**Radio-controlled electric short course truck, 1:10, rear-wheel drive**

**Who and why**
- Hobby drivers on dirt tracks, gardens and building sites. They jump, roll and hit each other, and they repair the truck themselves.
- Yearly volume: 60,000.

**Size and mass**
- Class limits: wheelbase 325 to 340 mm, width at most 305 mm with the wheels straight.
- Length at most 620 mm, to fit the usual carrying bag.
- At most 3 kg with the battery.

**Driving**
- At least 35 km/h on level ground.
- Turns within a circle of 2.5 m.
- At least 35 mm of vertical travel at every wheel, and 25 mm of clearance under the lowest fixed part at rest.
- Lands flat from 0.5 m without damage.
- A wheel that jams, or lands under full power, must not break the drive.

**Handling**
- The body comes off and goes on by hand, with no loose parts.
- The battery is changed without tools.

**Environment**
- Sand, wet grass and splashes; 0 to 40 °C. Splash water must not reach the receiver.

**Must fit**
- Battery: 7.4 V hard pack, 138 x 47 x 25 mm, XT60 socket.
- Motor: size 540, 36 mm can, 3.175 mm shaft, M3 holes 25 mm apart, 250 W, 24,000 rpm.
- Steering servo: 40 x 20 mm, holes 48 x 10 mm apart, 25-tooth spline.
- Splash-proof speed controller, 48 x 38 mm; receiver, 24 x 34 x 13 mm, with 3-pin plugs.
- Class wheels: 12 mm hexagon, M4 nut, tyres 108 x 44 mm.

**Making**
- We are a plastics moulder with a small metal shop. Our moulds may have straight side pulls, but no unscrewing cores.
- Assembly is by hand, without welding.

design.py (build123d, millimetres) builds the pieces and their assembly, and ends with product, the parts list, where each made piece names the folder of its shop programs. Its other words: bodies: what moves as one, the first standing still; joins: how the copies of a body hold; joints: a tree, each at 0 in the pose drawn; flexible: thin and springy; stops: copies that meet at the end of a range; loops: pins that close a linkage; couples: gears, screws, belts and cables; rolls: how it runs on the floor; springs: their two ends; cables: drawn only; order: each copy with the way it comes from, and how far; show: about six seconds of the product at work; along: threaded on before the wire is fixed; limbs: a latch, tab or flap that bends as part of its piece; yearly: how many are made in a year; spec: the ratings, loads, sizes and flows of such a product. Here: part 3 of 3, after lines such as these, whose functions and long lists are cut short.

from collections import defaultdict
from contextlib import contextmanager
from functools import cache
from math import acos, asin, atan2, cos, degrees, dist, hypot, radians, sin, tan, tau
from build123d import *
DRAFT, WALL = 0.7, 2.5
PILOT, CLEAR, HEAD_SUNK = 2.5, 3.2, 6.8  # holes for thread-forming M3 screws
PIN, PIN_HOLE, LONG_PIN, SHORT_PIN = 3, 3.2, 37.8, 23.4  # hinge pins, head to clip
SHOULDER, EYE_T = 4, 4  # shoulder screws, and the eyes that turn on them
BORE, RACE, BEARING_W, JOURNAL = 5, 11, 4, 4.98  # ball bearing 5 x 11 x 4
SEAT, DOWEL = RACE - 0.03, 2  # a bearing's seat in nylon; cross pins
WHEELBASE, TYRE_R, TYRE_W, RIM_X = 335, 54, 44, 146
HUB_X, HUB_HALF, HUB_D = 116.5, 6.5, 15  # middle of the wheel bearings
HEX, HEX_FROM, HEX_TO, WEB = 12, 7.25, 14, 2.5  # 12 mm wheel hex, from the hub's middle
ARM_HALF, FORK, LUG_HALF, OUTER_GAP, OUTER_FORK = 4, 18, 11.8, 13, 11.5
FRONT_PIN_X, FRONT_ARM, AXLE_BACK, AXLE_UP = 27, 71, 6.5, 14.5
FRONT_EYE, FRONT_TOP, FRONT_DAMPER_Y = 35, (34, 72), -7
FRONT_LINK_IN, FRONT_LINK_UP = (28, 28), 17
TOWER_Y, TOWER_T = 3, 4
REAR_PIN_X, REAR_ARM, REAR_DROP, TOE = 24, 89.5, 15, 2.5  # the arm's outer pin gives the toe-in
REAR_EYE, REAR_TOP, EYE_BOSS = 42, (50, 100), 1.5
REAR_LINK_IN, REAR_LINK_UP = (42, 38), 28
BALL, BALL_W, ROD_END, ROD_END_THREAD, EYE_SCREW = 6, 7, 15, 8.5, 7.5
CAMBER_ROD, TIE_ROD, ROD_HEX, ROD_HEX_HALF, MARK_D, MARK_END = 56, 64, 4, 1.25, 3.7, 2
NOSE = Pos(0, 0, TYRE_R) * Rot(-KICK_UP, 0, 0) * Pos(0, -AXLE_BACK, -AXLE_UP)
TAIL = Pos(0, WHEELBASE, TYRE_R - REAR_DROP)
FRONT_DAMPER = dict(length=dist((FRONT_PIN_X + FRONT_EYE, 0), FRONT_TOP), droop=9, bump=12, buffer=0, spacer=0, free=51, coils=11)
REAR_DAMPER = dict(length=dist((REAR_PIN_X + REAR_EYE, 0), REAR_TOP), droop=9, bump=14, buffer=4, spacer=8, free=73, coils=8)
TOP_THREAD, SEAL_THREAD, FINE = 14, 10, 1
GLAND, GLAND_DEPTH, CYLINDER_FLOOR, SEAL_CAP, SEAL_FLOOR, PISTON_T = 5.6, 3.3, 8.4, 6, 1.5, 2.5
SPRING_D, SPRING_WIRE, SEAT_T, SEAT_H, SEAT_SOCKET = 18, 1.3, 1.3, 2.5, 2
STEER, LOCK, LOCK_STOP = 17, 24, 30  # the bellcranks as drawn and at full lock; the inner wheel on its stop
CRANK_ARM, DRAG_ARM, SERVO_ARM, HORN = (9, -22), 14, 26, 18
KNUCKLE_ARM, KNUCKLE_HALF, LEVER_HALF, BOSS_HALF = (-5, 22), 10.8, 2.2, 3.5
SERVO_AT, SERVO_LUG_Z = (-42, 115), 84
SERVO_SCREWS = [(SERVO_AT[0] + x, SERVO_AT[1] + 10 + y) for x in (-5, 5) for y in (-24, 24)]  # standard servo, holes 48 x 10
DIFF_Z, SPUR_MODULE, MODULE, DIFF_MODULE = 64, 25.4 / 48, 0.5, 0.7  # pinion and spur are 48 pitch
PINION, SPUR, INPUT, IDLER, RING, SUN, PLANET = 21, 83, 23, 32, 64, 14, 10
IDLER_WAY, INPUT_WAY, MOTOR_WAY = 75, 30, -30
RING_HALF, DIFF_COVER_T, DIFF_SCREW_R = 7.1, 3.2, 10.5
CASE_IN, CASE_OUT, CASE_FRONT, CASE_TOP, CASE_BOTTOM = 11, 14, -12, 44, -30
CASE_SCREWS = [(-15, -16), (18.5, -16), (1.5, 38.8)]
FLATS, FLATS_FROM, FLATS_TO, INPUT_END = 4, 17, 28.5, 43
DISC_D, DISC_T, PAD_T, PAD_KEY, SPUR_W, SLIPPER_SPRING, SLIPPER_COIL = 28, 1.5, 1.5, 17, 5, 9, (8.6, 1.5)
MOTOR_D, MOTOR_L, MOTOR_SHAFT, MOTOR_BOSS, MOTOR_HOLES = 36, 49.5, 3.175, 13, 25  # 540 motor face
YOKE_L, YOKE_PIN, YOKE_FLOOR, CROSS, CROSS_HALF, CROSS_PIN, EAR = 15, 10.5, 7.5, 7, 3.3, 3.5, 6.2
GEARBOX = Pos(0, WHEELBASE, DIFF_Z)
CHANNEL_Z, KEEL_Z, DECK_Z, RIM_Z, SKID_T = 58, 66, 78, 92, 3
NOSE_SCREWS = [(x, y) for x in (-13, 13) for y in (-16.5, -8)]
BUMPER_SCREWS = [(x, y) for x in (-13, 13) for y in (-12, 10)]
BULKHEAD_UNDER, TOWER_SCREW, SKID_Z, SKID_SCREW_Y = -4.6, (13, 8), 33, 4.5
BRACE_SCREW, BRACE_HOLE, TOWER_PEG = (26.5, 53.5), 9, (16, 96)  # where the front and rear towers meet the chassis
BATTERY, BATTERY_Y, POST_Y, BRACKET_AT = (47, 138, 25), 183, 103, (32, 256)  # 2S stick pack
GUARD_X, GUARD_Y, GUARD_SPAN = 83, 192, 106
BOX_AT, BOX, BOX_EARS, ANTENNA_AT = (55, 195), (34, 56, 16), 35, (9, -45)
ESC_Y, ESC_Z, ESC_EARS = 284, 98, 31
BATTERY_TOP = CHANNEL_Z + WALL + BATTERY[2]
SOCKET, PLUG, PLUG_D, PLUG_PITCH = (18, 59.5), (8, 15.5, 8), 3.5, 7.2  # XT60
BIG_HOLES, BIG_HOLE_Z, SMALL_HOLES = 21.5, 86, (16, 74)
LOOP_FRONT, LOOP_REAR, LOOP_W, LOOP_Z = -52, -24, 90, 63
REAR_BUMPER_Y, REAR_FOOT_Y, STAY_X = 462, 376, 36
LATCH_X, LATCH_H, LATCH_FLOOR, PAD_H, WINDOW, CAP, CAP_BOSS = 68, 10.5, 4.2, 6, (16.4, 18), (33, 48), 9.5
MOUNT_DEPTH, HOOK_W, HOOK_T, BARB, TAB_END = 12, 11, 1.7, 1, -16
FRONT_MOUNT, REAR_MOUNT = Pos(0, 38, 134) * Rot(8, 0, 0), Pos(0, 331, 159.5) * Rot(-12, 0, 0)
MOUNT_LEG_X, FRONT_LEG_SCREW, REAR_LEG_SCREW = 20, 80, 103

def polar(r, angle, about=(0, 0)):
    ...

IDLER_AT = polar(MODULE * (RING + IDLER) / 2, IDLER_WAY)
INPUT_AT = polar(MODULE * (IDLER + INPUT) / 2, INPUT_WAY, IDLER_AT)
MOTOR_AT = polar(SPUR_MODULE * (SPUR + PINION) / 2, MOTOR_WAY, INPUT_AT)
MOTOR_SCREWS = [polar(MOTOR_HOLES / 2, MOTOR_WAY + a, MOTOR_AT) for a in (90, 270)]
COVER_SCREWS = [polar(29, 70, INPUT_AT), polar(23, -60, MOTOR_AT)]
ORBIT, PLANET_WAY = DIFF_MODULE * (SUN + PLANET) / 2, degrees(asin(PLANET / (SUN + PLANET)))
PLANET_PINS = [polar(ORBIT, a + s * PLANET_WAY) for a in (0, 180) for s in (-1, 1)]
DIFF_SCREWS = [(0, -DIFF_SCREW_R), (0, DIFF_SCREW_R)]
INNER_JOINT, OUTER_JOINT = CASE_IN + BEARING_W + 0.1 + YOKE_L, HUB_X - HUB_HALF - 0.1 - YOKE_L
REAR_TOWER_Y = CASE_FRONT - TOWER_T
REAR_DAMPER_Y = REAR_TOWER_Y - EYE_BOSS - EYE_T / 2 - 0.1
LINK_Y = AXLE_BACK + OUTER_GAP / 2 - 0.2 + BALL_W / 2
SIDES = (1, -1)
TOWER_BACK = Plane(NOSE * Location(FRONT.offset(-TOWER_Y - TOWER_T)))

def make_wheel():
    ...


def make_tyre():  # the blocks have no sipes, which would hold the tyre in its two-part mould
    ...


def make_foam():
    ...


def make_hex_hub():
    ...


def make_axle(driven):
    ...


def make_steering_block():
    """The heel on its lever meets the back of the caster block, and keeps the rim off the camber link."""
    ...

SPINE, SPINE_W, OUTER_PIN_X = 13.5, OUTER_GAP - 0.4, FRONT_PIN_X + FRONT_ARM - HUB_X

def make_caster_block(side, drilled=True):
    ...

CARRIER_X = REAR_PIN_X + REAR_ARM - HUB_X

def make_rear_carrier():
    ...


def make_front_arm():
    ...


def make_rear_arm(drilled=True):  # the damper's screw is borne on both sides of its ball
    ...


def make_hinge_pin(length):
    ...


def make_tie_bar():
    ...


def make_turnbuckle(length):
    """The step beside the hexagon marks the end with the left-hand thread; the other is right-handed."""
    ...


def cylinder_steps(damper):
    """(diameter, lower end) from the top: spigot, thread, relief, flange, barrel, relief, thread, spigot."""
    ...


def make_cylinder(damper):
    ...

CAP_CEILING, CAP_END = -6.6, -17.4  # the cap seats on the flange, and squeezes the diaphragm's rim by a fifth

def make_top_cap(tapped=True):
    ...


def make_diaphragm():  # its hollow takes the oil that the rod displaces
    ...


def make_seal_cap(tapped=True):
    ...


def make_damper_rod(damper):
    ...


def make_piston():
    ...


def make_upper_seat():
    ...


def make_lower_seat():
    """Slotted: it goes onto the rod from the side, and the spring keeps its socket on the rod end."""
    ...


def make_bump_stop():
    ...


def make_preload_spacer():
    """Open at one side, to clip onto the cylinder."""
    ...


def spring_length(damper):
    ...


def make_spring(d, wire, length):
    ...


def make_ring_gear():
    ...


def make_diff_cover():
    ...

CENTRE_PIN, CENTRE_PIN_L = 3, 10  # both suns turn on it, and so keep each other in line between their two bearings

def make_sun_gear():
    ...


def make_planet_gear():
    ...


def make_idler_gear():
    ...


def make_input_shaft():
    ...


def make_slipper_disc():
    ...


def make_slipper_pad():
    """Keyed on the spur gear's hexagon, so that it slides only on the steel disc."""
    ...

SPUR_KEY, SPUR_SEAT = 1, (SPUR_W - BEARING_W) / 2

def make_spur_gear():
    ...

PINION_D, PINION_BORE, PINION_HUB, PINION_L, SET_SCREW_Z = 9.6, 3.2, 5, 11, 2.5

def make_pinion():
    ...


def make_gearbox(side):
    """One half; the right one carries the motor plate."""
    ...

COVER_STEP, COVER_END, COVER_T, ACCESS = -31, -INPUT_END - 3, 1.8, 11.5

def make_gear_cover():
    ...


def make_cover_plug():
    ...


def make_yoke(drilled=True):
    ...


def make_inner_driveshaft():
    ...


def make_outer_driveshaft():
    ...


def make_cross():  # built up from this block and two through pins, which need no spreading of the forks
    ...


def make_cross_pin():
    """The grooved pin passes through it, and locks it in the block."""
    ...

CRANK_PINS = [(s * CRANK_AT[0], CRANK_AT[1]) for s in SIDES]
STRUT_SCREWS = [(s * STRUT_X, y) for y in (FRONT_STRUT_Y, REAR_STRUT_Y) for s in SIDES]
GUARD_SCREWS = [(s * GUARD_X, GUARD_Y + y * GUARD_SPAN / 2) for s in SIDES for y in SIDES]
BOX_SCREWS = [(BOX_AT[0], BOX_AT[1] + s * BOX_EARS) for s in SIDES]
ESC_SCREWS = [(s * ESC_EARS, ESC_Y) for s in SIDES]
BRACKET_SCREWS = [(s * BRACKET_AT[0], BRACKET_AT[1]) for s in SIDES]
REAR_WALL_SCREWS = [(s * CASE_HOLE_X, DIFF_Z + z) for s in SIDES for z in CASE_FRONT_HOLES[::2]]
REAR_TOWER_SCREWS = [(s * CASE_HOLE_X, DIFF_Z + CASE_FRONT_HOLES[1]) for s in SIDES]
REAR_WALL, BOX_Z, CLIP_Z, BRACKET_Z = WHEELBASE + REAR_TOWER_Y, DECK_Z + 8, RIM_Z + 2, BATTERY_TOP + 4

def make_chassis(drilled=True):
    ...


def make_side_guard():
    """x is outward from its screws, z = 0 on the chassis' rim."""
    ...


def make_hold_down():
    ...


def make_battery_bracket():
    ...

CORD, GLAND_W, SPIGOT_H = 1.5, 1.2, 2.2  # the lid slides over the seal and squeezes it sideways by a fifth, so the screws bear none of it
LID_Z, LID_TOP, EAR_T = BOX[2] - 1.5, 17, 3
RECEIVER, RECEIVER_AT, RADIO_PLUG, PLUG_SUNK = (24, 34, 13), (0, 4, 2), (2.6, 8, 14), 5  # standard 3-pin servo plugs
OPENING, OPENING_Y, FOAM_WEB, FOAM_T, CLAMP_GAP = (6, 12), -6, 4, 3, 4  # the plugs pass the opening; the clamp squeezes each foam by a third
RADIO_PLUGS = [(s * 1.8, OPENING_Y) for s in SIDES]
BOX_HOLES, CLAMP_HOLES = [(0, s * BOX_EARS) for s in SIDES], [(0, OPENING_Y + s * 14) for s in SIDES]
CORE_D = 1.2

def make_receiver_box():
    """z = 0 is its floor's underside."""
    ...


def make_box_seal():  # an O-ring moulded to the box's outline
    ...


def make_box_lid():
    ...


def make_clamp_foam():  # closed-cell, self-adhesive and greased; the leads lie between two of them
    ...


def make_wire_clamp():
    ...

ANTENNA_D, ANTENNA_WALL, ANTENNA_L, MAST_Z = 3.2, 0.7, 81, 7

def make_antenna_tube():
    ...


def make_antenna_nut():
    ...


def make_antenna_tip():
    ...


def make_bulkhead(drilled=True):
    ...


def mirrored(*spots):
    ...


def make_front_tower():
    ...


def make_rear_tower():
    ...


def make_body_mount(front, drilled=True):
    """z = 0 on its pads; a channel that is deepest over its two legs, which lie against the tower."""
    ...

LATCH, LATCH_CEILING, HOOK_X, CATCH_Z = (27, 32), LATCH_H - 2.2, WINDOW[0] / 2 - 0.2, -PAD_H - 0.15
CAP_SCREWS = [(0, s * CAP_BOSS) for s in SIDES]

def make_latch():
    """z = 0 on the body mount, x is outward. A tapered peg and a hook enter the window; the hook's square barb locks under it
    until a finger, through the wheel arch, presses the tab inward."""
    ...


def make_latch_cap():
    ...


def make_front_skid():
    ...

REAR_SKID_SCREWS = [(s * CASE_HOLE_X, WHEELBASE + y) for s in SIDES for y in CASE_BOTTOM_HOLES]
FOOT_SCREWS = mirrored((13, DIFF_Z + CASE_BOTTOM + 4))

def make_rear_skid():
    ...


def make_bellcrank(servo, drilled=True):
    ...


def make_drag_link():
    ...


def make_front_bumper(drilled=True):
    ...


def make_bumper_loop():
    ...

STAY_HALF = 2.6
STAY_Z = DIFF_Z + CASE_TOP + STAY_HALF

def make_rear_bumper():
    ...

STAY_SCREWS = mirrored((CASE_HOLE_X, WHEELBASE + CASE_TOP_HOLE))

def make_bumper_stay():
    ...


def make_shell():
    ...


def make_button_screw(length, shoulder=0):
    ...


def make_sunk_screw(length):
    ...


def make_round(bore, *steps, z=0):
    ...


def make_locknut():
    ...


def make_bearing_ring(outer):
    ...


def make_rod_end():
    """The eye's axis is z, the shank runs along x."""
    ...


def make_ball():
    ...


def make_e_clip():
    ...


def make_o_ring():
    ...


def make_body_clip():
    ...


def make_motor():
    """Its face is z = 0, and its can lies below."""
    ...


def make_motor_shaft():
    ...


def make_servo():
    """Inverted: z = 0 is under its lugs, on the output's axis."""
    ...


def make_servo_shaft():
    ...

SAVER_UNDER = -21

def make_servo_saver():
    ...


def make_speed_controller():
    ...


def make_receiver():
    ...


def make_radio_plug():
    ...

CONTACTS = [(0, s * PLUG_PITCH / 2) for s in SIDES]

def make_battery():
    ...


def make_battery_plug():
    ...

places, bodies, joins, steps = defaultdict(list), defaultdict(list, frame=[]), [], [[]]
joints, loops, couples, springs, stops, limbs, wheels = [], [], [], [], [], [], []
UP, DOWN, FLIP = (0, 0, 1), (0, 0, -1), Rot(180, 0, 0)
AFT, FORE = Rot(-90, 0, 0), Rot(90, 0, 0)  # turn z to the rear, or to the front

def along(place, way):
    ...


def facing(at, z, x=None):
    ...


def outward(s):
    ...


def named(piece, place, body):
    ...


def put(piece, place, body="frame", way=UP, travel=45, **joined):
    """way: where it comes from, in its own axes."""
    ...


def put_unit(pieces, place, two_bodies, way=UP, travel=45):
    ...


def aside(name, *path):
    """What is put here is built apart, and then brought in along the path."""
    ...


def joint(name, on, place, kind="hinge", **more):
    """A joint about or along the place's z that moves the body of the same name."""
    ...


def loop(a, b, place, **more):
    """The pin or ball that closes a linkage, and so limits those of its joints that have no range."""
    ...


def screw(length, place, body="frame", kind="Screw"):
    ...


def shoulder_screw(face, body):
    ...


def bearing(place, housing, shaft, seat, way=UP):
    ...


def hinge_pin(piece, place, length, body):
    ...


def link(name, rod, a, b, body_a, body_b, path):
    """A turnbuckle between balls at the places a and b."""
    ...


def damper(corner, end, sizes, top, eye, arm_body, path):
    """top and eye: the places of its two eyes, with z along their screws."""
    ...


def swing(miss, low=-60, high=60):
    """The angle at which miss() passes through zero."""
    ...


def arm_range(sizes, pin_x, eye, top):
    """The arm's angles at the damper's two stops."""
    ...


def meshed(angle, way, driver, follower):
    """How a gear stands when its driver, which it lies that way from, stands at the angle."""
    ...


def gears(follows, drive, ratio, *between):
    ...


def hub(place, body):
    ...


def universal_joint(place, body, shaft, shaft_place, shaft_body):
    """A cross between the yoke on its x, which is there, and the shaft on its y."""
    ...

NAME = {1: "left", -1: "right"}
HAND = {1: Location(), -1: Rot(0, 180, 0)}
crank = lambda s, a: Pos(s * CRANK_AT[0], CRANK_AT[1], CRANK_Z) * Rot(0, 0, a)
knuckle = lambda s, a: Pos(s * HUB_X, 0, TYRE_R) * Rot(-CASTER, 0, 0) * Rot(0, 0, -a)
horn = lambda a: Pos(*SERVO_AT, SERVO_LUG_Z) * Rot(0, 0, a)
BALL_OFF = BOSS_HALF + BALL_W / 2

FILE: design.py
tie_balls = lambda s, a, b: (crank(s, a) * Pos(s * CRANK_ARM[0], CRANK_ARM[1], -BALL_OFF) * FLIP, knuckle(s, b) * Pos(s * KNUCKLE_ARM[0], KNUCKLE_ARM[1], -BALL_OFF) * FLIP)
servo_balls = lambda a, b: (horn(b) * Pos(-HORN, 0, SAVER_UNDER - BALL_W / 2) * FLIP, crank(-1, a) * Pos(-SERVO_ARM, 0, BALL_OFF))
span = lambda a, b: (a.position - b.position).length
knuckle_angle = lambda s, a: swing(lambda b: span(*tie_balls(s, a, b)) - span(*tie_balls(s, 0, 0)))

horn_angle = lambda a: swing(lambda b: span(*servo_balls(a, b)) - span(*servo_balls(0, 0)))
# The range is that of the radio's end points, just short of the steering blocks' stops, so that the servo does not stall
steering = joint("steering", "frame", horn(0), range=[round(horn_angle(a) - horn_angle(STEER), 1) for a in (-LOCK, LOCK)], holds_by=["Servo-1", "Servo output-1"])

# Chassis
chassis = put("Chassis", Location())
put_unit(("Servo", "Servo output"), horn(0), ("frame", steering), travel=60)
for at in SERVO_SCREWS:
    screw(10, Pos(*at, SERVO_LUG_Z + WALL))
put("Servo saver", horn(horn_angle(STEER)), steering, DOWN, press="Servo output-1")  # on a 25-tooth spline; the saver's own spring gives in a crash
put("Machine screw M3x8", horn(0) * Pos(0, 0, -15) * FLIP, steering)

# Front end
with aside("front end", (0, -220, 0)):
    put("Bulkhead", NOSE)
    put("Front tower", NOSE)
    for x, z in mirrored(TOWER_SCREW):
        screw(12, NOSE * Pos(x, TOWER_Y + TOWER_T, z) * AFT)
    put("Front body mount", FRONT_MOUNT)
    for x, z in mirrored((MOUNT_LEG_X, FRONT_LEG_SCREW)):
        screw(10, NOSE * Pos(x, TOWER_Y + TOWER_T, z) * AFT)
    clips = []
    for s in SIDES:
        corner, root = f"front {NAME[s]}", NOSE * Pos(s * FRONT_PIN_X, 0, 0)
        arm_body = joint(f"{corner} arm", "frame", root * Rot(90 * s, 0, 0), range=arm_range(FRONT_DAMPER, FRONT_PIN_X, FRONT_EYE, FRONT_TOP), holds_by="load")
        top, eye = (NOSE * Pos(s * x, FRONT_DAMPER_Y, z) * FORE for x, z in (FRONT_TOP, (FRONT_PIN_X + FRONT_EYE, 0)))
        damper(corner, "Front", FRONT_DAMPER, top, eye, arm_body, [along(NOSE, (0, -50, 0))])
        shoulder_screw(top * Pos(0, 0, -EYE_T / 2 - 0.1), "frame")
        put("Front arm", root * HAND[s], arm_body, (0, 0, -s))
        screw(18, eye * Pos(0, 0, EYE_SCREW), arm_body)
        clips.append(hinge_pin("Long hinge pin", root * Pos(0, FORK + 0.05, 0) * AFT, LONG_PIN, "frame"))
    put("Tie bar", NOSE * Pos(0, -FORK - 0.1, 0) * FORE)
    for clip in clips:
        clip()
    for s in SIDES:
        corner = f"front {NAME[s]}"
        arm_body, centre, steered = f"{corner} arm", NOSE * Pos(s * HUB_X, AXLE_BACK, AXLE_UP), knuckle(s, knuckle_angle(s, STEER))
        pivot = centre * Pos(s * OUTER_PIN_X, 0, -AXLE_UP) * AFT
        carrier = joint(f"{corner} caster block", arm_body, pivot)
        block = joint(f"{corner} steering block", carrier, steered)
        wheel = joint(f"{corner} wheel", block, steered * outward(1))
        wheels.append((wheel, steered * outward(s)))
        put(f"{NAME[s].title()} caster block", centre, carrier, (s, 0, 0))
        hinge_pin("Short hinge pin", pivot * Pos(0, 0, SHORT_PIN / 2), SHORT_PIN, arm_body)()
        with aside(f"{corner} hub", (s * 40, 0, 0)):
            seat = put("Steering block", steered * HAND[s], block)
            for face in SIDES:
                bearing(steered * outward(face) * Pos(0, 0, HUB_HALF - BEARING_W), block, wheel, seat)
            put("Front axle", steered * outward(s), wheel, DOWN)
            hub(steered * outward(s), wheel)
        for turn in (Location(), FLIP):
            shoulder_screw(steered * turn * Pos(0, 0, KNUCKLE_HALF), block)
        inner, outer = (NOSE * Pos(s * x, LINK_Y, z) * AFT for x, z in (FRONT_LINK_IN, (FRONT_PIN_X + FRONT_ARM, AXLE_UP + FRONT_LINK_UP)))
        link(f"{corner} camber link", "Camber rod", inner, outer, "frame", carrier, [along(NOSE, (0, 50, 0))])
        screw(16, inner * Pos(0, 0, BALL_W / 2))
        screw(16, outer * Pos(0, 0, BALL_W / 2), carrier)
    for s in SIDES:
        balls, ends = tie_balls(s, STEER, knuckle_angle(s, STEER)), (joint(f"{NAME[s]} bellcrank", "frame", crank(s, 0)), f"front {NAME[s]} steering block")
        link(f"{NAME[s]} tie rod", "Tie rod", *balls, *ends, [(0, 0, -4), (0, 60, 0)])
        screw(14, balls[1] * Pos(0, 0, BALL_W / 2), ends[1])
        put(f"{NAME[s].title()} bellcrank", crank(s, STEER), ends[0], (0, 1, 0.2))
        screw(14, balls[0] * Pos(0, 0, BALL_W / 2), ends[0])
    tails = [crank(s, STEER) * Pos(0, DRAG_ARM, -BOSS_HALF) * FLIP for s in SIDES]
    put("Drag link", Pos((tails[0].position + tails[1].position) / 2) * Pos(0, 0, -EYE_T / 2 - 0.1), joint("drag link", "right bellcrank", tails[1]), DOWN)
    loop("drag link", "left bellcrank", tails[0])
    for s, tail in zip(SIDES, tails):
        shoulder_screw(tail, f"{NAME[s]} bellcrank")
    put("Bumper loop", Location(), way=(0, -1, 0))
    put("Front bumper", Location(), way=(0, -1, 0), travel=110)
    for at in BUMPER_SCREWS:
        screw(10, NOSE * Pos(*at, BULKHEAD_UNDER - SKID_T) * FLIP, kind="Countersunk screw")
    for x, z in mirrored(SMALL_HOLES):
        put("Screw M3x10", Pos(x, LOOP_FRONT - 3, z) * FORE)
for at in NOSE_SCREWS:
    screw(12, Pos(*at, KEEL_Z + WALL))
for at in mirrored(BRACE_SCREW):
    screw(12, Location(TOWER_BACK) * Pos(*at, TOWER_T))
for at in CRANK_PINS:
    put("Pin 3x40", Pos(*at, SKID_Z - 1), way=DOWN)
put("Front skid plate", Location(), way=DOWN)
screw(10, Pos(0, SKID_SCREW_Y, SKID_Z - SKID_T) * FLIP, kind="Countersunk screw")
balls = servo_balls(STEER, horn_angle(STEER))
link("steering link", "Camber rod", *balls, steering, "right bellcrank", [(-60, 0, 0)])
screw(14, balls[0] * Pos(0, 0, BALL_W / 2), steering)
screw(14, balls[1] * Pos(0, 0, BALL_W / 2), "right bellcrank")

# Rear end
def rear_corner(s):
    corner, root = f"rear {NAME[s]}", TAIL * Pos(s * REAR_PIN_X, 0, 0)
    arm_body = joint(f"{corner} arm", "frame", root * Rot(90 * s, 0, 0), range=arm_range(REAR_DAMPER, REAR_PIN_X, REAR_EYE, REAR_TOP), holds_by="load")
    tip = root * Pos(s * REAR_ARM, 0, 0) * Rot(0, 0, -s * TOE)
    pivot, centre = tip * AFT, tip * Pos(-s * CARRIER_X, 0, REAR_DROP)
    carrier = joint(f"{corner} carrier", arm_body, pivot)
    wheel, output = joint(f"{corner} wheel", carrier, centre * outward(1)), f"{NAME[s]} output"
    near, far = Vector(s * INNER_JOINT, WHEELBASE, DIFF_Z), (centre * Pos(s * (OUTER_JOINT - HUB_X), 0, 0)).position
    ears, out = (far - near).cross(Vector(0, 1, 0)), along(centre, (s, 0, 0))  # the axes of the driveshaft's forks and of the axle
    axle = facing(centre.position, out, ears.cross(out))
    wheels.append((wheel, axle))
    inner, outer = (facing(p, pin.cross(ears), pin) for p, pin in ((near, Vector(0, 1, 0)), (far, ears.cross(out))))
    inner_shaft, outer_shaft = facing(near, far - near, ears), facing(far, near - far, ears)
    inner_cross = joint(f"{corner} inner cross", output, inner * Rot(0, 90, 0))
    half = joint(f"{corner} driveshaft", inner_cross, inner * AFT)
    sliding = joint(f"{corner} sliding shaft", half, inner_shaft, "slide")
    outer_cross = joint(f"{corner} outer cross", sliding, outer * AFT)
    for ear in SIDES:
        loop(outer_cross, wheel, outer * Pos(ear * 5, 0, 0) * Rot(0, 90, 0))
    yoke = Pos(near) * outward(-s)
    with aside(f"{corner} inner shaft", (s * 60, 0, 0)):
        hub_piece = put("Yoke", yoke, output)
        universal_joint(inner, inner_cross, "Inner driveshaft", inner_shaft, half)
    put("Spring pin 2x12", yoke * Pos(-6, 0, YOKE_PIN) * Rot(0, 90, 0), output, travel=16, press=hub_piece)
    with aside(f"{corner} hub", (far - near) * 0.8):
        seat = put("Rear carrier", centre * Rot(0, 0, 90 - 90 * s), carrier)
        for face in SIDES:
            bearing(centre * outward(face) * Pos(0, 0, HUB_HALF - BEARING_W), carrier, wheel, seat)
        with aside(f"{corner} outer shaft", out * -45):
            yoke = axle * Pos(0, 0, OUTER_JOINT - HUB_X)
            hub_piece = put("Yoke", yoke, wheel)
            put("Stub axle", axle, wheel)
            put("Spring pin 2x12", yoke * Pos(-6, 0, YOKE_PIN) * Rot(0, 90, 0), wheel, travel=16, press=hub_piece)
            universal_joint(outer * FLIP, outer_cross, "Outer driveshaft", outer_shaft, sliding)
        hub(axle, wheel)
    inner, outer = TAIL * Pos(s * REAR_LINK_IN[0], CASE_FRONT + BALL_W / 2, REAR_LINK_IN[1]) * AFT, tip * Pos(0, 0, REAR_DROP + REAR_LINK_UP) * AFT
    link(f"{corner} camber link", "Camber rod", inner, outer, "frame", carrier, [(0, 0, 20), (s * 100, 0, 0)])
    screw(16, inner * Pos(0, 0, BALL_W / 2))
    screw(16, outer * Pos(0, 0, 7.75), carrier)
    top, eye = (TAIL * Pos(s * x, REAR_DAMPER_Y, z) * FORE for x, z in (REAR_TOP, (REAR_PIN_X + REAR_EYE, 0)))
    damper(corner, "Rear", REAR_DAMPER, top, eye, arm_body, [(0, -50, 0)])
    shoulder_screw(top * Pos(0, 0, -EYE_T / 2 - 0.1), "frame")
    put("Rear arm", root * HAND[s], arm_body, (0, 0, -s))
    screw(18, eye * Pos(0, 0, EYE_SCREW), arm_body)
    hinge_pin("Long hinge pin", root * Pos(0, -LONG_PIN / 2, 0) * FORE, LONG_PIN, "frame")()
    hinge_pin("Short hinge pin", pivot * Pos(0, 0, SHORT_PIN / 2), SHORT_PIN, carrier)()


def differential_cover(s):
    put("Differential cover", in_case((0, 0), s * RING_HALF, 0, s), "differential")
    for at in DIFF_SCREWS:
        put("Machine screw M3x8 countersunk", in_case(at, s * (RING_HALF + DIFF_COVER_T), 0, s), "differential")


SHAFTS = GEARBOX * outward(1)
on_shaft = lambda at, x=0, turn=0, s=1: SHAFTS * Pos(*at, x) * Rot(0, 0, turn) * (FLIP if s < 0 else Location())
planet_turns = lambda sun: (first := meshed(sun, -PLANET_WAY, SUN, PLANET), meshed(first, 90, PLANET, PLANET))
case_turn = -(meshed(planet_turns(0)[1], 180 + PLANET_WAY, PLANET, SUN) % (360 / SUN)) / 2  # so that both yokes stand alike
in_case = lambda at, x=0, turn=0, s=1: on_shaft(polar(hypot(*at), degrees(atan2(at[1], at[0])) + case_turn), x, turn + case_turn, s)
idler_turn = meshed(case_turn, IDLER_WAY, RING, IDLER)
input_turn = meshed(idler_turn, INPUT_WAY, IDLER, INPUT)
for name, at in (("motor", MOTOR_AT), ("input shaft", INPUT_AT), ("idler", IDLER_AT), ("differential", (0, 0))):
    joint(name, "frame", on_shaft(at))
joint("left output", "differential", SHAFTS)
joint("right output", "differential", SHAFTS)
with aside("rear end", (0, 200, 0)):
    right = put("Right gearbox half", GEARBOX)
    for at, body in (((0, 0), "right output"), (INPUT_AT, "input shaft")):
        bearing(on_shaft(at, -CASE_IN - BEARING_W), "frame", body, right)
    with aside("differential", (60, 0, 0)):  # it and the three gears are packed with lithium grease
        ring = put("Ring gear", in_case((0, 0)), "differential")
        differential_cover(-1)
        right_sun = put("Sun gear", SHAFTS * FLIP, "right output", DOWN)
        put("Centre pin", SHAFTS * Pos(0, 0, -CENTRE_PIN_L / 2), "right output")
        for k, at in enumerate(PLANET_PINS):
            put("Pin 2x18", in_case(at, -9), "differential")
            put("Planet gear", in_case(at, 0, planet_turns(-case_turn)[k % 2], SIDES[k % 2]), joint(f"planet {k + 1}", "differential", in_case(at)), (0, 0, SIDES[k % 2]))
        left_sun = put("Sun gear", SHAFTS, "left output")
        differential_cover(1)
    put("Pin 5x20", on_shaft(IDLER_AT, -10))
    with aside("idler", (40, 0, 0)):
        idler = put("Idler gear", on_shaft(IDLER_AT, 0, idler_turn), "idler")
        for s in SIDES:
            bearing(on_shaft(IDLER_AT, 0, 0, s), "idler", "frame", idler)
    shaft = put("Input shaft", on_shaft(INPUT_AT, 0, input_turn), "input shaft", travel=70)
    with aside("left gearbox half", (45, 0, 0)):
        left = put("Left gearbox half", GEARBOX)
        for at, body in (((0, 0), "left output"), (INPUT_AT, "input shaft")):
            bearing(on_shaft(at, CASE_IN), "frame", body, left, DOWN)
    for at in CASE_SCREWS:
        screw(25, on_shaft(at, CASE_OUT))
    pinion_turn = meshed(0, MOTOR_WAY, SPUR, PINION)
    named("Motor shaft", on_shaft(MOTOR_AT, -CASE_IN, pinion_turn, -1), "motor")
    put("Motor", on_shaft(MOTOR_AT, -CASE_IN, MOTOR_WAY + 90, -1), way=DOWN, travel=80)
    steps[-1][-1]["put"].append("Motor shaft-1")
    for at in MOTOR_SCREWS:
        put("Wide washer", on_shaft(at, -CASE_OUT, 0, -1), travel=14)
        put("Machine screw M3x8", on_shaft(at, -CASE_OUT - 0.8, 0, -1), travel=14)
    pinion = put("Pinion", on_shaft(MOTOR_AT, -CASE_OUT - 0.4, pinion_turn, -1), "motor")
    put("Set screw", places["Pinion"][0] * Pos(5.25, 0, SET_SCREW_Z) * Rot(0, 90, 0), "motor", travel=8)
    x = FLATS_FROM  # the spur gear goes with the shaft until its pads slip, at about 0.7 N m
    for piece, thickness in (("Slipper disc", DISC_T), ("Slipper pad", PAD_T), ("Spur gear", SPUR_W), ("Slipper pad", PAD_T), ("Slipper disc", DISC_T),
                             ("Slipper spring", SLIPPER_SPRING), ("Locknut", 0)):
        name = put(piece, on_shaft(INPUT_AT, -x, 0 if piece in ("Spur gear", "Slipper pad") else input_turn, -1), "input shaft")
        if piece == "Spur gear":
            bearing(places[piece][0] * Pos(0, 0, SPUR_SEAT), "input shaft", "input shaft", name)
        x += thickness
    springs.append({"copy": "Slipper spring-1", **{end: ["input shaft", (places["Slipper spring"][0] * Pos(0, 0, z)).position] for end, z in (("from", 0), ("to", SLIPPER_SPRING))}})
    put("Rear tower", TAIL, way=(0, -1, 0))
    for x, z in REAR_TOWER_SCREWS:
        screw(10, Pos(x, REAR_WALL, z) * FORE, kind="Countersunk screw")
    put("Rear body mount", REAR_MOUNT, way=(0, 1, 0))
    for x, z in mirrored((MOUNT_LEG_X, REAR_LEG_SCREW)):
        screw(10, TAIL * Pos(x, REAR_TOWER_Y, z) * FORE)
    for s in SIDES:
        rear_corner(s)
    put("Rear skid plate", Location(), way=DOWN)
    for at in REAR_SKID_SCREWS:
        screw(10, Pos(*at, DIFF_Z + CASE_BOTTOM - SKID_T) * FLIP, kind="Countersunk screw")
    put("Bumper stay", Location(), way=(0, 1, 0), travel=90)
    for at in STAY_SCREWS:
        screw(12, Pos(*at, STAY_Z + STAY_HALF))
    put("Rear bumper", Location(), way=(0, 1, 0))
    for x, z in FOOT_SCREWS:
        screw(10, Pos(x, REAR_FOOT_Y + 3, z) * AFT)
    for x, z in mirrored((STAY_X, STAY_Z)):
        screw(10, Pos(x, REAR_BUMPER_Y + 1.5, z) * AFT)
for x, z in REAR_WALL_SCREWS:
    screw(14, Pos(x, REAR_WALL - 3, z) * FORE)
for at in STRUT_SCREWS:
    screw(10, Pos(*at, KEEL_Z - SKID_T) * FLIP, kind="Countersunk screw")
cover = named("Gear cover", GEARBOX, "frame")
steps[-1].append({"put": [cover], "path": [(-31, 0, 0), (0, 12, 12), (-110, 0, 0)]})
put("Cover plug", on_shaft(INPUT_AT, COVER_END, 0, -1), travel=10, snap=cover)
for at in COVER_SCREWS:
    screw(10, on_shaft(at, -CASE_OUT - WALL, 0, -1))
gears("input shaft", "motor", -PINION / SPUR, "Spur gear-1", pinion)
gears("idler", "input shaft", -INPUT / IDLER, idler, shaft)
gears("differential", "idler", -IDLER / RING, ring, idler)
for k in (1, 3):
    gears(f"planet {k}", "left output", -SUN / PLANET, f"Planet gear-{k}", left_sun)
    gears(f"planet {k + 1}", f"planet {k}", -1, f"Planet gear-{k + 1}", f"Planet gear-{k}")
gears("right output", "planet 2", -PLANET / SUN, right_sun, "Planet gear-2")

# Radio gear, battery, guards, wheels and shell
put("Speed controller", Pos(0, ESC_Y, ESC_Z), travel=60)
for at in ESC_SCREWS:
    screw(10, Pos(*at, ESC_Z + WALL))
BOX_PLACE = Pos(*BOX_AT, BOX_Z)
box = put("Receiver box", BOX_PLACE)
receiver = put("Receiver", BOX_PLACE * Pos(0, 0, RECEIVER_AT[2]), glue=box)  # with foam tape
RECEIVER_TOP, LID_FACE = BOX_PLACE * Pos(0, 0, RECEIVER_AT[2] + RECEIVER[2]), BOX_PLACE * Pos(0, 0, LID_Z + LID_TOP)
for at in RADIO_PLUGS:
    put("Radio plug", RECEIVER_TOP * Pos(*at, -PLUG_SUNK), press=receiver)
put("Box seal", BOX_PLACE * Pos(0, 0, BOX[2] + CORD / 2))
lid = put("Box lid", BOX_PLACE * Pos(0, 0, LID_Z))
for at in BOX_SCREWS:
    screw(25, Pos(*at, BOX_Z + LID_Z + EAR_T))
put("Clamp foam", LID_FACE * Pos(0, 0, CLAMP_GAP / 2 - FOAM_T), glue=lid)
with aside("wire clamp", (0, 0, 45)):
    clamp = put("Wire clamp", LID_FACE * Pos(0, 0, CLAMP_GAP))
    put("Clamp foam", LID_FACE * Pos(0, 0, CLAMP_GAP / 2), way=DOWN, glue=clamp)
for at in CLAMP_HOLES:
    screw(8, LID_FACE * Pos(*at, CLAMP_GAP + WALL))
MAST = BOX_PLACE * Pos(*ANTENNA_AT, MAST_Z)
tube = put("Antenna tube", MAST)
joins.append([put("Antenna nut", MAST * Pos(0, 0, -2), travel=100, press=box), tube, "press"])
put("Antenna tip", MAST * Pos(0, 0, ANTENNA_L), press=tube)
for s in SIDES:
    put("Side guard", Pos(s * GUARD_X, GUARD_Y, RIM_Z) * Rot(0, 0, 90 - 90 * s))
for at in GUARD_SCREWS:
    screw(10, Pos(*at, RIM_Z + 3))
battery = put("Battery", Pos(0, BATTERY_Y, CHANNEL_Z + WALL), travel=70)
put("Battery hold-down", Pos(0, 0, BATTERY_TOP))
put("Battery bracket", Pos(0, 0, BRACKET_Z))
for at in BRACKET_SCREWS:
    screw(10, Pos(*at, BRACKET_Z + 3))
put("Body clip", Pos(0, POST_Y, CLIP_Z), way=(-1, 0, 0), travel=14, clamp=chassis)
PLUG_PLACE = Pos(SOCKET[0], BATTERY_Y + SOCKET[1], BATTERY_TOP)
put("Battery plug", PLUG_PLACE, travel=20)
for at in CONTACTS:  # slit pins that spring into their sockets, and pull out by hand
    steps[-1][-1]["put"].append(contact := named("Plug contact", PLUG_PLACE * Pos(*at), "frame"))
    joins.append([contact, battery, "press"])
for wheel, place in wheels:
    ring_place = place * Pos(0, 0, RIM_X - HUB_X) * Rot(0, 0, 180)
    with aside(wheel, along(place, (0, 0, 60))):
        with aside(f"{wheel} tyre", along(place, (0, 0, 60))):
            tyre = put("Tyre", ring_place, wheel)
            put("Foam insert", ring_place, wheel, DOWN, 60)
        put("Wheel", ring_place, wheel, DOWN, 60, glue=tyre)
    put("Locknut", place * Pos(0, 0, HEX_TO + WEB), wheel)
with aside("shell", (0, 0, 170)):
    put("Shell", Location())
    for mount, piece in ((FRONT_MOUNT, "Front body mount-1"), (REAR_MOUNT, "Rear body mount-1")):
        for s in SIDES:
            place = mount * Pos(s * LATCH_X, 0, 0) * Rot(0, 0, 90 - 90 * s)
            put("Latch cap", mount * Pos(s * LATCH_X, 0, 0))
            latch = put("Latch", place, way=DOWN, travel=25, snap=piece)
            limbs.append({"name": f"{latch.lower()} tab", "of": latch, "box": [(HOOK_X - HOOK_T - 0.5, -HOOK_W / 2 - 0.5, TAB_END - 1), (HOOK_X + 2, HOOK_W / 2 + 0.5, LATCH_CEILING - 0.5)],
                          "at": (place * Pos(HOOK_X - HOOK_T / 2, 0, LATCH_CEILING - 0.5)).position, "axis": along(place, (0, 1, 0)), "range": [0, 5.5]})
            for at in CAP_SCREWS:
                screw(8, place * Pos(*at, LATCH_FLOOR) * FLIP)


def copies(piece, solid):
    return [place * solid for place in places[piece]]


if __name__ == "__main__":
    assembly = Compound(children=[
        *copies("Chassis", make_chassis()),  # Chassis
        *copies("Shell", make_shell()),  # Shell
        *copies("Wheel", make_wheel()),  # Wheel
        *copies("Tyre", make_tyre()),  # Tyre
        *copies("Foam insert", make_foam()),  # Foam insert
        *copies("Front bumper", make_front_bumper()),  # Front bumper
        *copies("Bumper loop", make_bumper_loop()),  # Bumper loop
        *copies("Rear bumper", make_rear_bumper()),  # Rear bumper
        *copies("Bumper stay", make_bumper_stay()),  # Bumper stay
        *copies("Side guard", make_side_guard()),  # Side guard
        *copies("Front skid plate", make_front_skid()),  # Front skid plate
        *copies("Rear skid plate", make_rear_skid()),  # Rear skid plate
        *copies("Bulkhead", make_bulkhead()),  # Bulkhead
        *copies("Front tower", make_front_tower()),  # Front tower
        *copies("Rear tower", make_rear_tower()),  # Rear tower
        *copies("Front body mount", make_body_mount(True)),  # Front body mount
        *copies("Rear body mount", make_body_mount(False)),  # Rear body mount
        *copies("Latch", make_latch()),  # Latch
        *copies("Latch cap", make_latch_cap()),  # Latch cap
        *copies("Front arm", make_front_arm()),  # Front arm
        *copies("Rear arm", make_rear_arm()),  # Rear arm
        *copies("Left caster block", make_caster_block(1)),  # Left caster block

        *copies("Right caster block", make_caster_block(-1)),  # Right caster block
        *copies("Steering block", make_steering_block()),  # Steering block
        *copies("Rear carrier", make_rear_carrier()),  # Rear carrier
        *copies("Tie bar", make_tie_bar()),  # Tie bar
        *copies("Long hinge pin", make_hinge_pin(LONG_PIN)),  # Long hinge pin
        *copies("Short hinge pin", make_hinge_pin(SHORT_PIN)),  # Short hinge pin
        *copies("Camber rod", make_turnbuckle(CAMBER_ROD)),  # Camber rod
        *copies("Tie rod", make_turnbuckle(TIE_ROD)),  # Tie rod
        *copies("Left bellcrank", make_bellcrank(False)),  # Left bellcrank
        *copies("Right bellcrank", make_bellcrank(True)),  # Right bellcrank
        *copies("Drag link", make_drag_link()),  # Drag link
        *copies("Front cylinder", make_cylinder(FRONT_DAMPER)),  # Front cylinder
        *copies("Rear cylinder", make_cylinder(REAR_DAMPER)),  # Rear cylinder
        *copies("Front damper rod", make_damper_rod(FRONT_DAMPER)),  # Front damper rod
        *copies("Rear damper rod", make_damper_rod(REAR_DAMPER)),  # Rear damper rod
        *copies("Top cap", make_top_cap()),  # Top cap
        *copies("Diaphragm", make_diaphragm()),  # Diaphragm
        *copies("Seal cap", make_seal_cap()),  # Seal cap
        *copies("Piston", make_piston()),  # Piston
        *copies("Upper spring seat", make_upper_seat()),  # Upper spring seat
        *copies("Lower spring seat", make_lower_seat()),  # Lower spring seat
        *copies("Bump stop", make_bump_stop()),  # Bump stop
        *copies("Preload spacer", make_preload_spacer()),  # Preload spacer
        *copies("Front spring", make_spring(SPRING_D, SPRING_WIRE, spring_length(FRONT_DAMPER))),  # Front spring
        *copies("Rear spring", make_spring(SPRING_D, SPRING_WIRE, spring_length(REAR_DAMPER))),  # Rear spring
        *copies("Front axle", make_axle(False)),  # Front axle
        *copies("Stub axle", make_axle(True)),  # Stub axle
        *copies("Hex hub", make_hex_hub()),  # Hex hub
        *copies("Yoke", make_yoke()),  # Yoke
        *copies("Cross", make_cross()),  # Cross
        *copies("Cross pin", make_cross_pin()),  # Cross pin
        *copies("Inner driveshaft", make_inner_driveshaft()),  # Inner driveshaft
        *copies("Outer driveshaft", make_outer_driveshaft()),  # Outer driveshaft
        *copies("Left gearbox half", make_gearbox(1)),  # Left gearbox half
        *copies("Right gearbox half", make_gearbox(-1)),  # Right gearbox half
        *copies("Gear cover", make_gear_cover()),  # Gear cover
        *copies("Cover plug", make_cover_plug()),  # Cover plug
        *copies("Ring gear", make_ring_gear()),  # Ring gear
        *copies("Differential cover", make_diff_cover()),  # Differential cover
        *copies("Sun gear", make_sun_gear()),  # Sun gear
        *copies("Planet gear", make_planet_gear()),  # Planet gear
        *copies("Idler gear", make_idler_gear()),  # Idler gear
        *copies("Input shaft", make_input_shaft()),  # Input shaft
        *copies("Pinion", make_pinion()),  # Pinion
        *copies("Spur gear", make_spur_gear()),  # Spur gear
        *copies("Slipper disc", make_slipper_disc()),  # Slipper disc
        *copies("Slipper pad", make_slipper_pad()),  # Slipper pad
        *copies("Slipper spring", make_spring(*SLIPPER_COIL, SLIPPER_SPRING)),  # Slipper spring
        *copies("Battery hold-down", make_hold_down()),  # Battery hold-down
        *copies("Battery bracket", make_battery_bracket()),  # Battery bracket
        *copies("Receiver box", make_receiver_box()),  # Receiver box
        *copies("Box lid", make_box_lid()),  # Box lid
        *copies("Wire clamp", make_wire_clamp()),  # Wire clamp
        *copies("Clamp foam", make_clamp_foam()),  # Clamp foam
        *copies("Box seal", make_box_seal()),  # Box seal
        *copies("Antenna tube", make_antenna_tube()),  # Antenna tube
        *copies("Antenna nut", make_antenna_nut()),  # Antenna nut
        *copies("Antenna tip", make_antenna_tip()),  # Antenna tip
        *copies("Screw M3x8", make_button_screw(8)),  # Screw M3x8
        *copies("Screw M3x10", make_button_screw(10)),  # Screw M3x10
        *copies("Screw M3x12", make_button_screw(12)),  # Screw M3x12
        *copies("Screw M3x14", make_button_screw(14)),  # Screw M3x14
        *copies("Screw M3x16", make_button_screw(16)),  # Screw M3x16
        *copies("Screw M3x18", make_button_screw(18)),  # Screw M3x18
        *copies("Screw M3x25", make_button_screw(25)),  # Screw M3x25
        *copies("Countersunk screw M3x10", make_sunk_screw(10)),  # Countersunk screw M3x10
        *copies("Shoulder screw", make_button_screw(10.2, EYE_T + 0.2)),  # Shoulder screw
        *copies("Machine screw M3x8", make_button_screw(8)),  # Machine screw M3x8
        *copies("Machine screw M3x8 countersunk", make_sunk_screw(8)),  # Machine screw M3x8 countersunk
        *copies("Set screw", make_round(0, (3, 0), z=-4)),  # Set screw
        *copies("Locknut", make_locknut()),  # Locknut
        *copies("Wide washer", make_round(CLEAR, (9, 0.8))),  # Wide washer
        *copies("PTFE washer", make_round(BORE + 0.05, (8, 0.5))),  # PTFE washer
        *copies("Pin 2x10", make_round(0, (2, 10))),  # Pin 2x10
        *copies("Pin 2x18", make_round(0, (2, 18))),  # Pin 2x18
        *copies("Pin 3x40", make_round(0, (3, 40))),  # Pin 3x40
        *copies("Pin 5x20", make_round(0, (5, 20))),  # Pin 5x20
        *copies("Centre pin", make_round(0, (CENTRE_PIN, CENTRE_PIN_L))),  # Centre pin
        *copies("Grooved pin 2x12", make_round(0, (DOWEL, -3), (DOWEL + 0.06, 3), (DOWEL, 6), z=-6)),  # Grooved pin 2x12
        *copies("Spring pin 2x12", make_round(1.3, (DOWEL + 0.04, 12))),  # Spring pin 2x12
        *copies("E-clip", make_e_clip()),  # E-clip
        *copies("O-ring", make_o_ring()),  # O-ring
        *copies("Rod end", make_rod_end()),  # Rod end
        *copies("Pivot ball", make_ball()),  # Pivot ball
        *copies("Body clip", make_body_clip()),  # Body clip
        *copies("Bearing outer ring", make_bearing_ring(True)),  # Bearing outer ring
        *copies("Bearing inner ring", make_bearing_ring(False)),  # Bearing inner ring
        *copies("Motor", make_motor()),  # Motor
        *copies("Motor shaft", make_motor_shaft()),  # Motor shaft
        *copies("Servo", make_servo()),  # Servo
        *copies("Servo output", make_servo_shaft()),  # Servo output
        *copies("Servo saver", make_servo_saver()),  # Servo saver
        *copies("Speed controller", make_speed_controller()),  # Speed controller
        *copies("Receiver", make_receiver()),  # Receiver
        *copies("Radio plug", make_radio_plug()),  # Radio plug
        *copies("Battery", make_battery()),  # Battery
        *copies("Battery plug", make_battery_plug()),  # Battery plug
        *copies("Plug contact", make_round(0, (PLUG_D + 0.04, PLUG[2]), z=1 - PLUG[2])),  # Plug contact
    ])


def made(material, finish, *names, **more):
    return {name: {"folder": name.lower().replace(" ", "_").replace("-", "_"), "material": material, "finish": finish, **more} for name in names}


def thread(male, d, pitch, start, end):
    return {"male": male, "d": d, "pitch": pitch, "from": start, "to": end}


def cylinder_threads(damper):
    rows = cylinder_steps(damper)
    return [thread(True, rows[k][0], FINE, (0, 0, rows[k - 1][1]), (0, 0, rows[k][1])) for k in (1, 6)]


def forming_screw(name, length, start=0):
    return {"bought": name, "material": "steel", "finish": "blackened steel", "threads": [thread(True, 3, -0.5, (0, 0, -start), (0, 0, -length))]}


def unit(name, finish, grams, **more):
    return {"bought": name, "finish": finish, "grams": grams, **more}


def lead(colour, d, *points):
    """A lead through (place, direction) pairs."""
    return {"d": d, "finish": f"{colour} rubber", "through": [["frame", *point] for point in points]}


def into_box(side, y, end):
    """Between the clamp's foams from that side, and down through the lid to the place end."""
    return [*(((LID_FACE * Pos(side * x, OPENING_Y + y, CLAMP_GAP / 2)).position, (-side, 0, 0)) for x in (12, OPENING[0] / 2)), (end.position, DOWN)]


def to_plug(plug, core):
    return into_box(-1, (3 * plug + core - 2.5) * 1.8, places["Radio plug"][plug] * Pos(0, (core - 1) * 2.54, RADIO_PLUG[2]))


SERVO_LEAD = [((SERVO_AT[0], SERVO_AT[1] - 10, SERVO_LUG_Z + 22), (0, -1, 0)), ((0, POST_Y - 18, RIM_Z + 4), (1, 0, 0)), ((28, 150, 114), (0, 1, 0.3))]  # ahead of the battery
ESC_LEAD = [((23.5, ESC_Y - 14, ESC_Z + 8), (1, 0, 0)), ((31, 225, 120), (0, -1, 0))]
ANTENNA_WIRE = [(0, 70, DOWN), (0, -8, DOWN), (-8, -8, UP), (-8, 22, UP)]  # down the tube, and out under its socket
BLACK, GREY, BLUE = "black plastic", "#55575b plastic", "#1f4fc0 plastic"
MOTOR_NAME, SERVO_NAME = "brushless motor 540, 7.4 V 250 W 24000 rpm", "waterproof steering servo 6 V 0.7 N m, 25T spline"
BALL_LINK, PLUG_NAME = "ball link M3 with hollow ball 6 x 7", "polarised two-pole plug XT60, 60 A"
MOTOR_Y, MOTOR_TOP = WHEELBASE + MOTOR_AT[0], DIFF_Z + MOTOR_AT[1] + MOTOR_D / 2
product = {
    "name": "Radio-controlled short course truck 1:10",
    "yearly": 60000,
    "pieces": {
        **made("PA6-GF30", GREY, "Chassis", "Bulkhead", "Left caster block", "Right caster block", "Steering block", "Rear carrier", "Left bellcrank", "Right bellcrank",
               "Hex hub", "Left gearbox half", "Right gearbox half"),
        **made("PC", "clear", "Shell"),
        **made("rubber NR", "black rubber", "Tyre"),
        **made("foam", "grey foam", "Foam insert", "Clamp foam"),
        **made("PA6", BLACK, "Front bumper", "Bumper loop", "Rear bumper", "Bumper stay", "Side guard", "Front skid plate", "Rear skid plate", "Front body mount", "Rear body mount", "Latch", "Latch cap",
               "Front arm", "Rear arm", "Drag link", "Upper spring seat", "Lower spring seat", "Preload spacer", "Gear cover", "Battery hold-down", "Battery bracket"),
        **made("PA6-GF30", BLACK, "Front tower", "Rear tower", "Yoke", "Inner driveshaft", "Outer driveshaft", "Differential cover"),
        **made("steel DC01", "yellow zinc steel", "Tie bar"),
        **made("bolt steel 23MnB4", "blackened steel", "Long hinge pin", "Short hinge pin"),
        **made("cold-heading steel C10C", "zinc steel", "Camber rod", "Tie rod"),
        **made("stainless steel 304", "stainless steel", "Front damper rod", "Rear damper rod"),
        **made("rubber NBR", "black rubber", "Diaphragm"),
        **made("acetal (POM)", "white plastic", "Piston"),
        **made("spring steel", "white paint", "Front spring", "Rear spring"),
        **made("bolt steel 23MnB4", "steel", "Front axle", "Stub axle", "Cross pin"),
        **made("sintered steel", "steel", "Cross", "Ring gear", "Planet gear", "Idler gear", "Pinion"),
        **made("TPE", BLACK, "Cover plug", "Antenna tip"),
        **made("alloy steel 42CrMo4", "steel", "Sun gear", "Input shaft"),
        **made("acetal (POM)", BLACK, "Spur gear"),
        **made("steel C45", "steel", "Slipper disc"),
        **made("bakelite", "#8a7350 plastic", "Slipper pad"),
        **made("spring steel", "steel", "Slipper spring"),
        **made("ABS", BLACK, "Receiver box", "Box lid", "Wire clamp"),
        **made("silicone", "blue rubber", "Box seal", "Bump stop"),
        **made("HDPE", BLUE, "Antenna tube"),
        **made("TPE", BLUE, "Antenna nut"),
        **made("ABS", "chrome", "Wheel", inside=BLACK),
        **made("PA6", BLACK, "Top cap", threads=[thread(False, TOP_THREAD, FINE, (0, 0, CAP_END), (0, 0, CAP_CEILING - 2))]),
        **made("PA6", BLACK, "Seal cap", threads=[thread(False, SEAL_THREAD, FINE, (0, 0, SEAL_CAP), (0, 0, 1.6))]),
        **made("aluminium 6061-T6", "black anodised aluminium", "Front cylinder", threads=cylinder_threads(FRONT_DAMPER)),
        **made("aluminium 6061-T6", "black anodised aluminium", "Rear cylinder", threads=cylinder_threads(REAR_DAMPER)),
        **{f"Screw M3x{n}": forming_screw(f"thread-forming button head screw M3x{n}", n) for n in (8, 10, 12, 14, 16, 18, 25)},
        "Countersunk screw M3x10": forming_screw("thread-forming countersunk screw M3x10", 10, 1.86),
        "Shoulder screw": forming_screw("thread-forming shoulder screw 4 x 4.2, M3x6", 10.2, EYE_T + 0.2),
        # Screws that go into metal are fitted with threadlocker
        "Machine screw M3x8": {"bought": "ISO7380 M3x8", "finish": "blackened steel"},
        "Machine screw M3x8 countersunk": {"bought": "ISO10642 M3x8", "finish": "blackened steel"},
        "Set screw": {"bought": "ISO4026 M3x4"},
        "Locknut": {"bought": "flanged nylon-insert locknut M4", "material": "steel", "finish": "zinc steel", "threads": [thread(False, 4, 0.7, (0, 0, 0), (0, 0, 5.5))]},
        "Wide washer": {"bought": "wide washer 3.2 x 9 x 0.8", "material": "steel", "finish": "zinc steel"},  # ISO 7093
        "PTFE washer": {"bought": "PTFE washer 5 x 8 x 0.5", "material": "PTFE", "finish": "grey plastic"},
        **{f"Pin {size}": {"bought": f"ISO2338 {size}"} for size in ("2x10", "2x18", "3x40", "5x20")},  # h8
        "Centre pin": {"bought": f"hardened dowel pin {CENTRE_PIN} x {CENTRE_PIN_L}", "material": "steel", "finish": "steel"},  # ISO 8734
        "Spring pin 2x12": {"bought": "coiled spring pin 2 x 12", "material": "spring steel", "finish": "steel"},  # ISO 8750, drawn as fitted
        "Grooved pin 2x12": {"bought": "hardened centre-grooved pin 2 x 12", "material": "steel", "finish": "steel"},  # ISO 8743, drawn as fitted
        "E-clip": {"bought": "DIN6799 2.3", "finish": "blackened steel"},
        "O-ring": {"bought": "ORING 3x1.5"},
        # A rod end's thread, left- or right-handed, is formed by its rod, and the nylon locks it
        "Rod end": {"bought": BALL_LINK, "material": "PA6", "finish": BLACK, "threads": [thread(False, 3, 0.5, (ROD_END, 0, 0), (ROD_END - ROD_END_THREAD - 0.5, 0, 0))]},
        "Pivot ball": {"bought": BALL_LINK, "material": "steel", "finish": "steel"},
        "Body clip": {"bought": "body clip (R-clip), wire 1.1", "material": "spring steel", "finish": "steel", "flexible": True},
        **{f"Bearing {ring} ring": {"bought": "sealed ball bearing 5 x 11 x 4", "material": "steel", "finish": "steel"} for ring in ("outer", "inner")},
        "Motor": unit(MOTOR_NAME, "black paint", 195, threads=[thread(False, 3, 0.5, (x, 0, 0), (x, 0, -6.5)) for x in (-MOTOR_HOLES / 2, MOTOR_HOLES / 2)]),
        "Motor shaft": {"bought": MOTOR_NAME, "material": "steel", "finish": "steel"},
        "Servo": unit(SERVO_NAME, BLUE, 43),
        "Servo output": unit(SERVO_NAME, "steel", 2, threads=[thread(False, 3, 0.5, (0, 0, -13), (0, 0, -6))]),
        "Servo saver": unit("servo saver 25T", BLACK, 5, material="PA6"),
        "Speed controller": unit("waterproof brushless speed controller 7.4 V 60 A with switch, low-voltage cut-off and 6 V supply", BLUE, 85),
        "Receiver": unit("receiver 2.4 GHz 6 V", BLACK, 10),
        "Battery": unit("hard-case lithium polymer battery 7.4 V 5000 mAh 25C with XT60 socket, balance socket, protection and thermistor", "dark grey plastic", 280),
        "Battery plug": unit(PLUG_NAME, BLACK, 2, material="PA6"),
        "Plug contact": unit(PLUG_NAME, "brass", 1, material="brass"),
        "Radio plug": unit("3-pin servo plug", BLACK, 0.5, material="PA6"),
    },
    "bodies": bodies, "joins": joins, "joints": joints, "loops": loops, "couples": couples, "springs": springs, "stops": stops, "limbs": limbs,
    # The differential drives both rear wheels
    "rolls": {"along": [0, -1, 0], "wheels": [[wheel, f"Tyre-{k + 1}"] for k, (wheel, _) in enumerate(wheels)], "driven_by": "rear left wheel"},

    "cables": [
        *[lead(colour, 3.5, ((SOCKET[0], BATTERY_Y + SOCKET[1] + y, BATTERY_TOP + PLUG[2]), UP), ((x, ESC_Y - 18.5, ESC_Z + z), (0, 1, 0)))
          for colour, (_, y), x, z in zip(("red", "black"), CONTACTS, (18, 12), (10, 15))],
        *[lead(colour, 3, ((23.5, ESC_Y + y, ESC_Z + 14), (1, 0, 0)), ((38, 310, 108 + y / 2), (0, 1, 0)), ((37.5, 330, 108 + y / 2), (0, 1, 0)), ((33, MOTOR_Y + y / 2, MOTOR_TOP), DOWN))
          for colour, y in (("red", -8), ("black", 0), ("white", 8))],
        *[lead(colour, CORE_D, *[((x, y, z + 1.3 * k), way) for (x, y, z), way in route], *to_plug(plug, k))
          for plug, route in enumerate((SERVO_LEAD, ESC_LEAD)) for k, colour in enumerate(("black", "red", "white"))],
        lead("black", 0.8, *[((MAST * Pos(0, y, z)).position, way) for y, z, way in ANTENNA_WIRE], *into_box(1, 5, RECEIVER_TOP * Pos(2, OPENING_Y + 7, 0))),
    ],
    "order": steps[0],
    "show": [{"move": {"steering": -54, "front left arm": 8, "front right arm": 8}, "seconds": 1.2},
             {"move": {"steering": -25, "front left arm": 18, "front right arm": 2, "rear right arm": 14}, "seconds": 0.7},
             {"move": {"front left arm": 2, "front right arm": 18, "rear left arm": 14, "rear right arm": 0}, "seconds": 0.7},
             {"move": {"front left arm": 0, "front right arm": 0, "rear left arm": 0}, "seconds": 0.6},
             {"move": {"motor": -3960, "rear left arm": 0, "rear right arm": 0}, "seconds": 3, "steady": True}],
    "spec": {"size": [320, 560, 210], "grams": 2630, "volts": 7.4, "watts": 250},
}
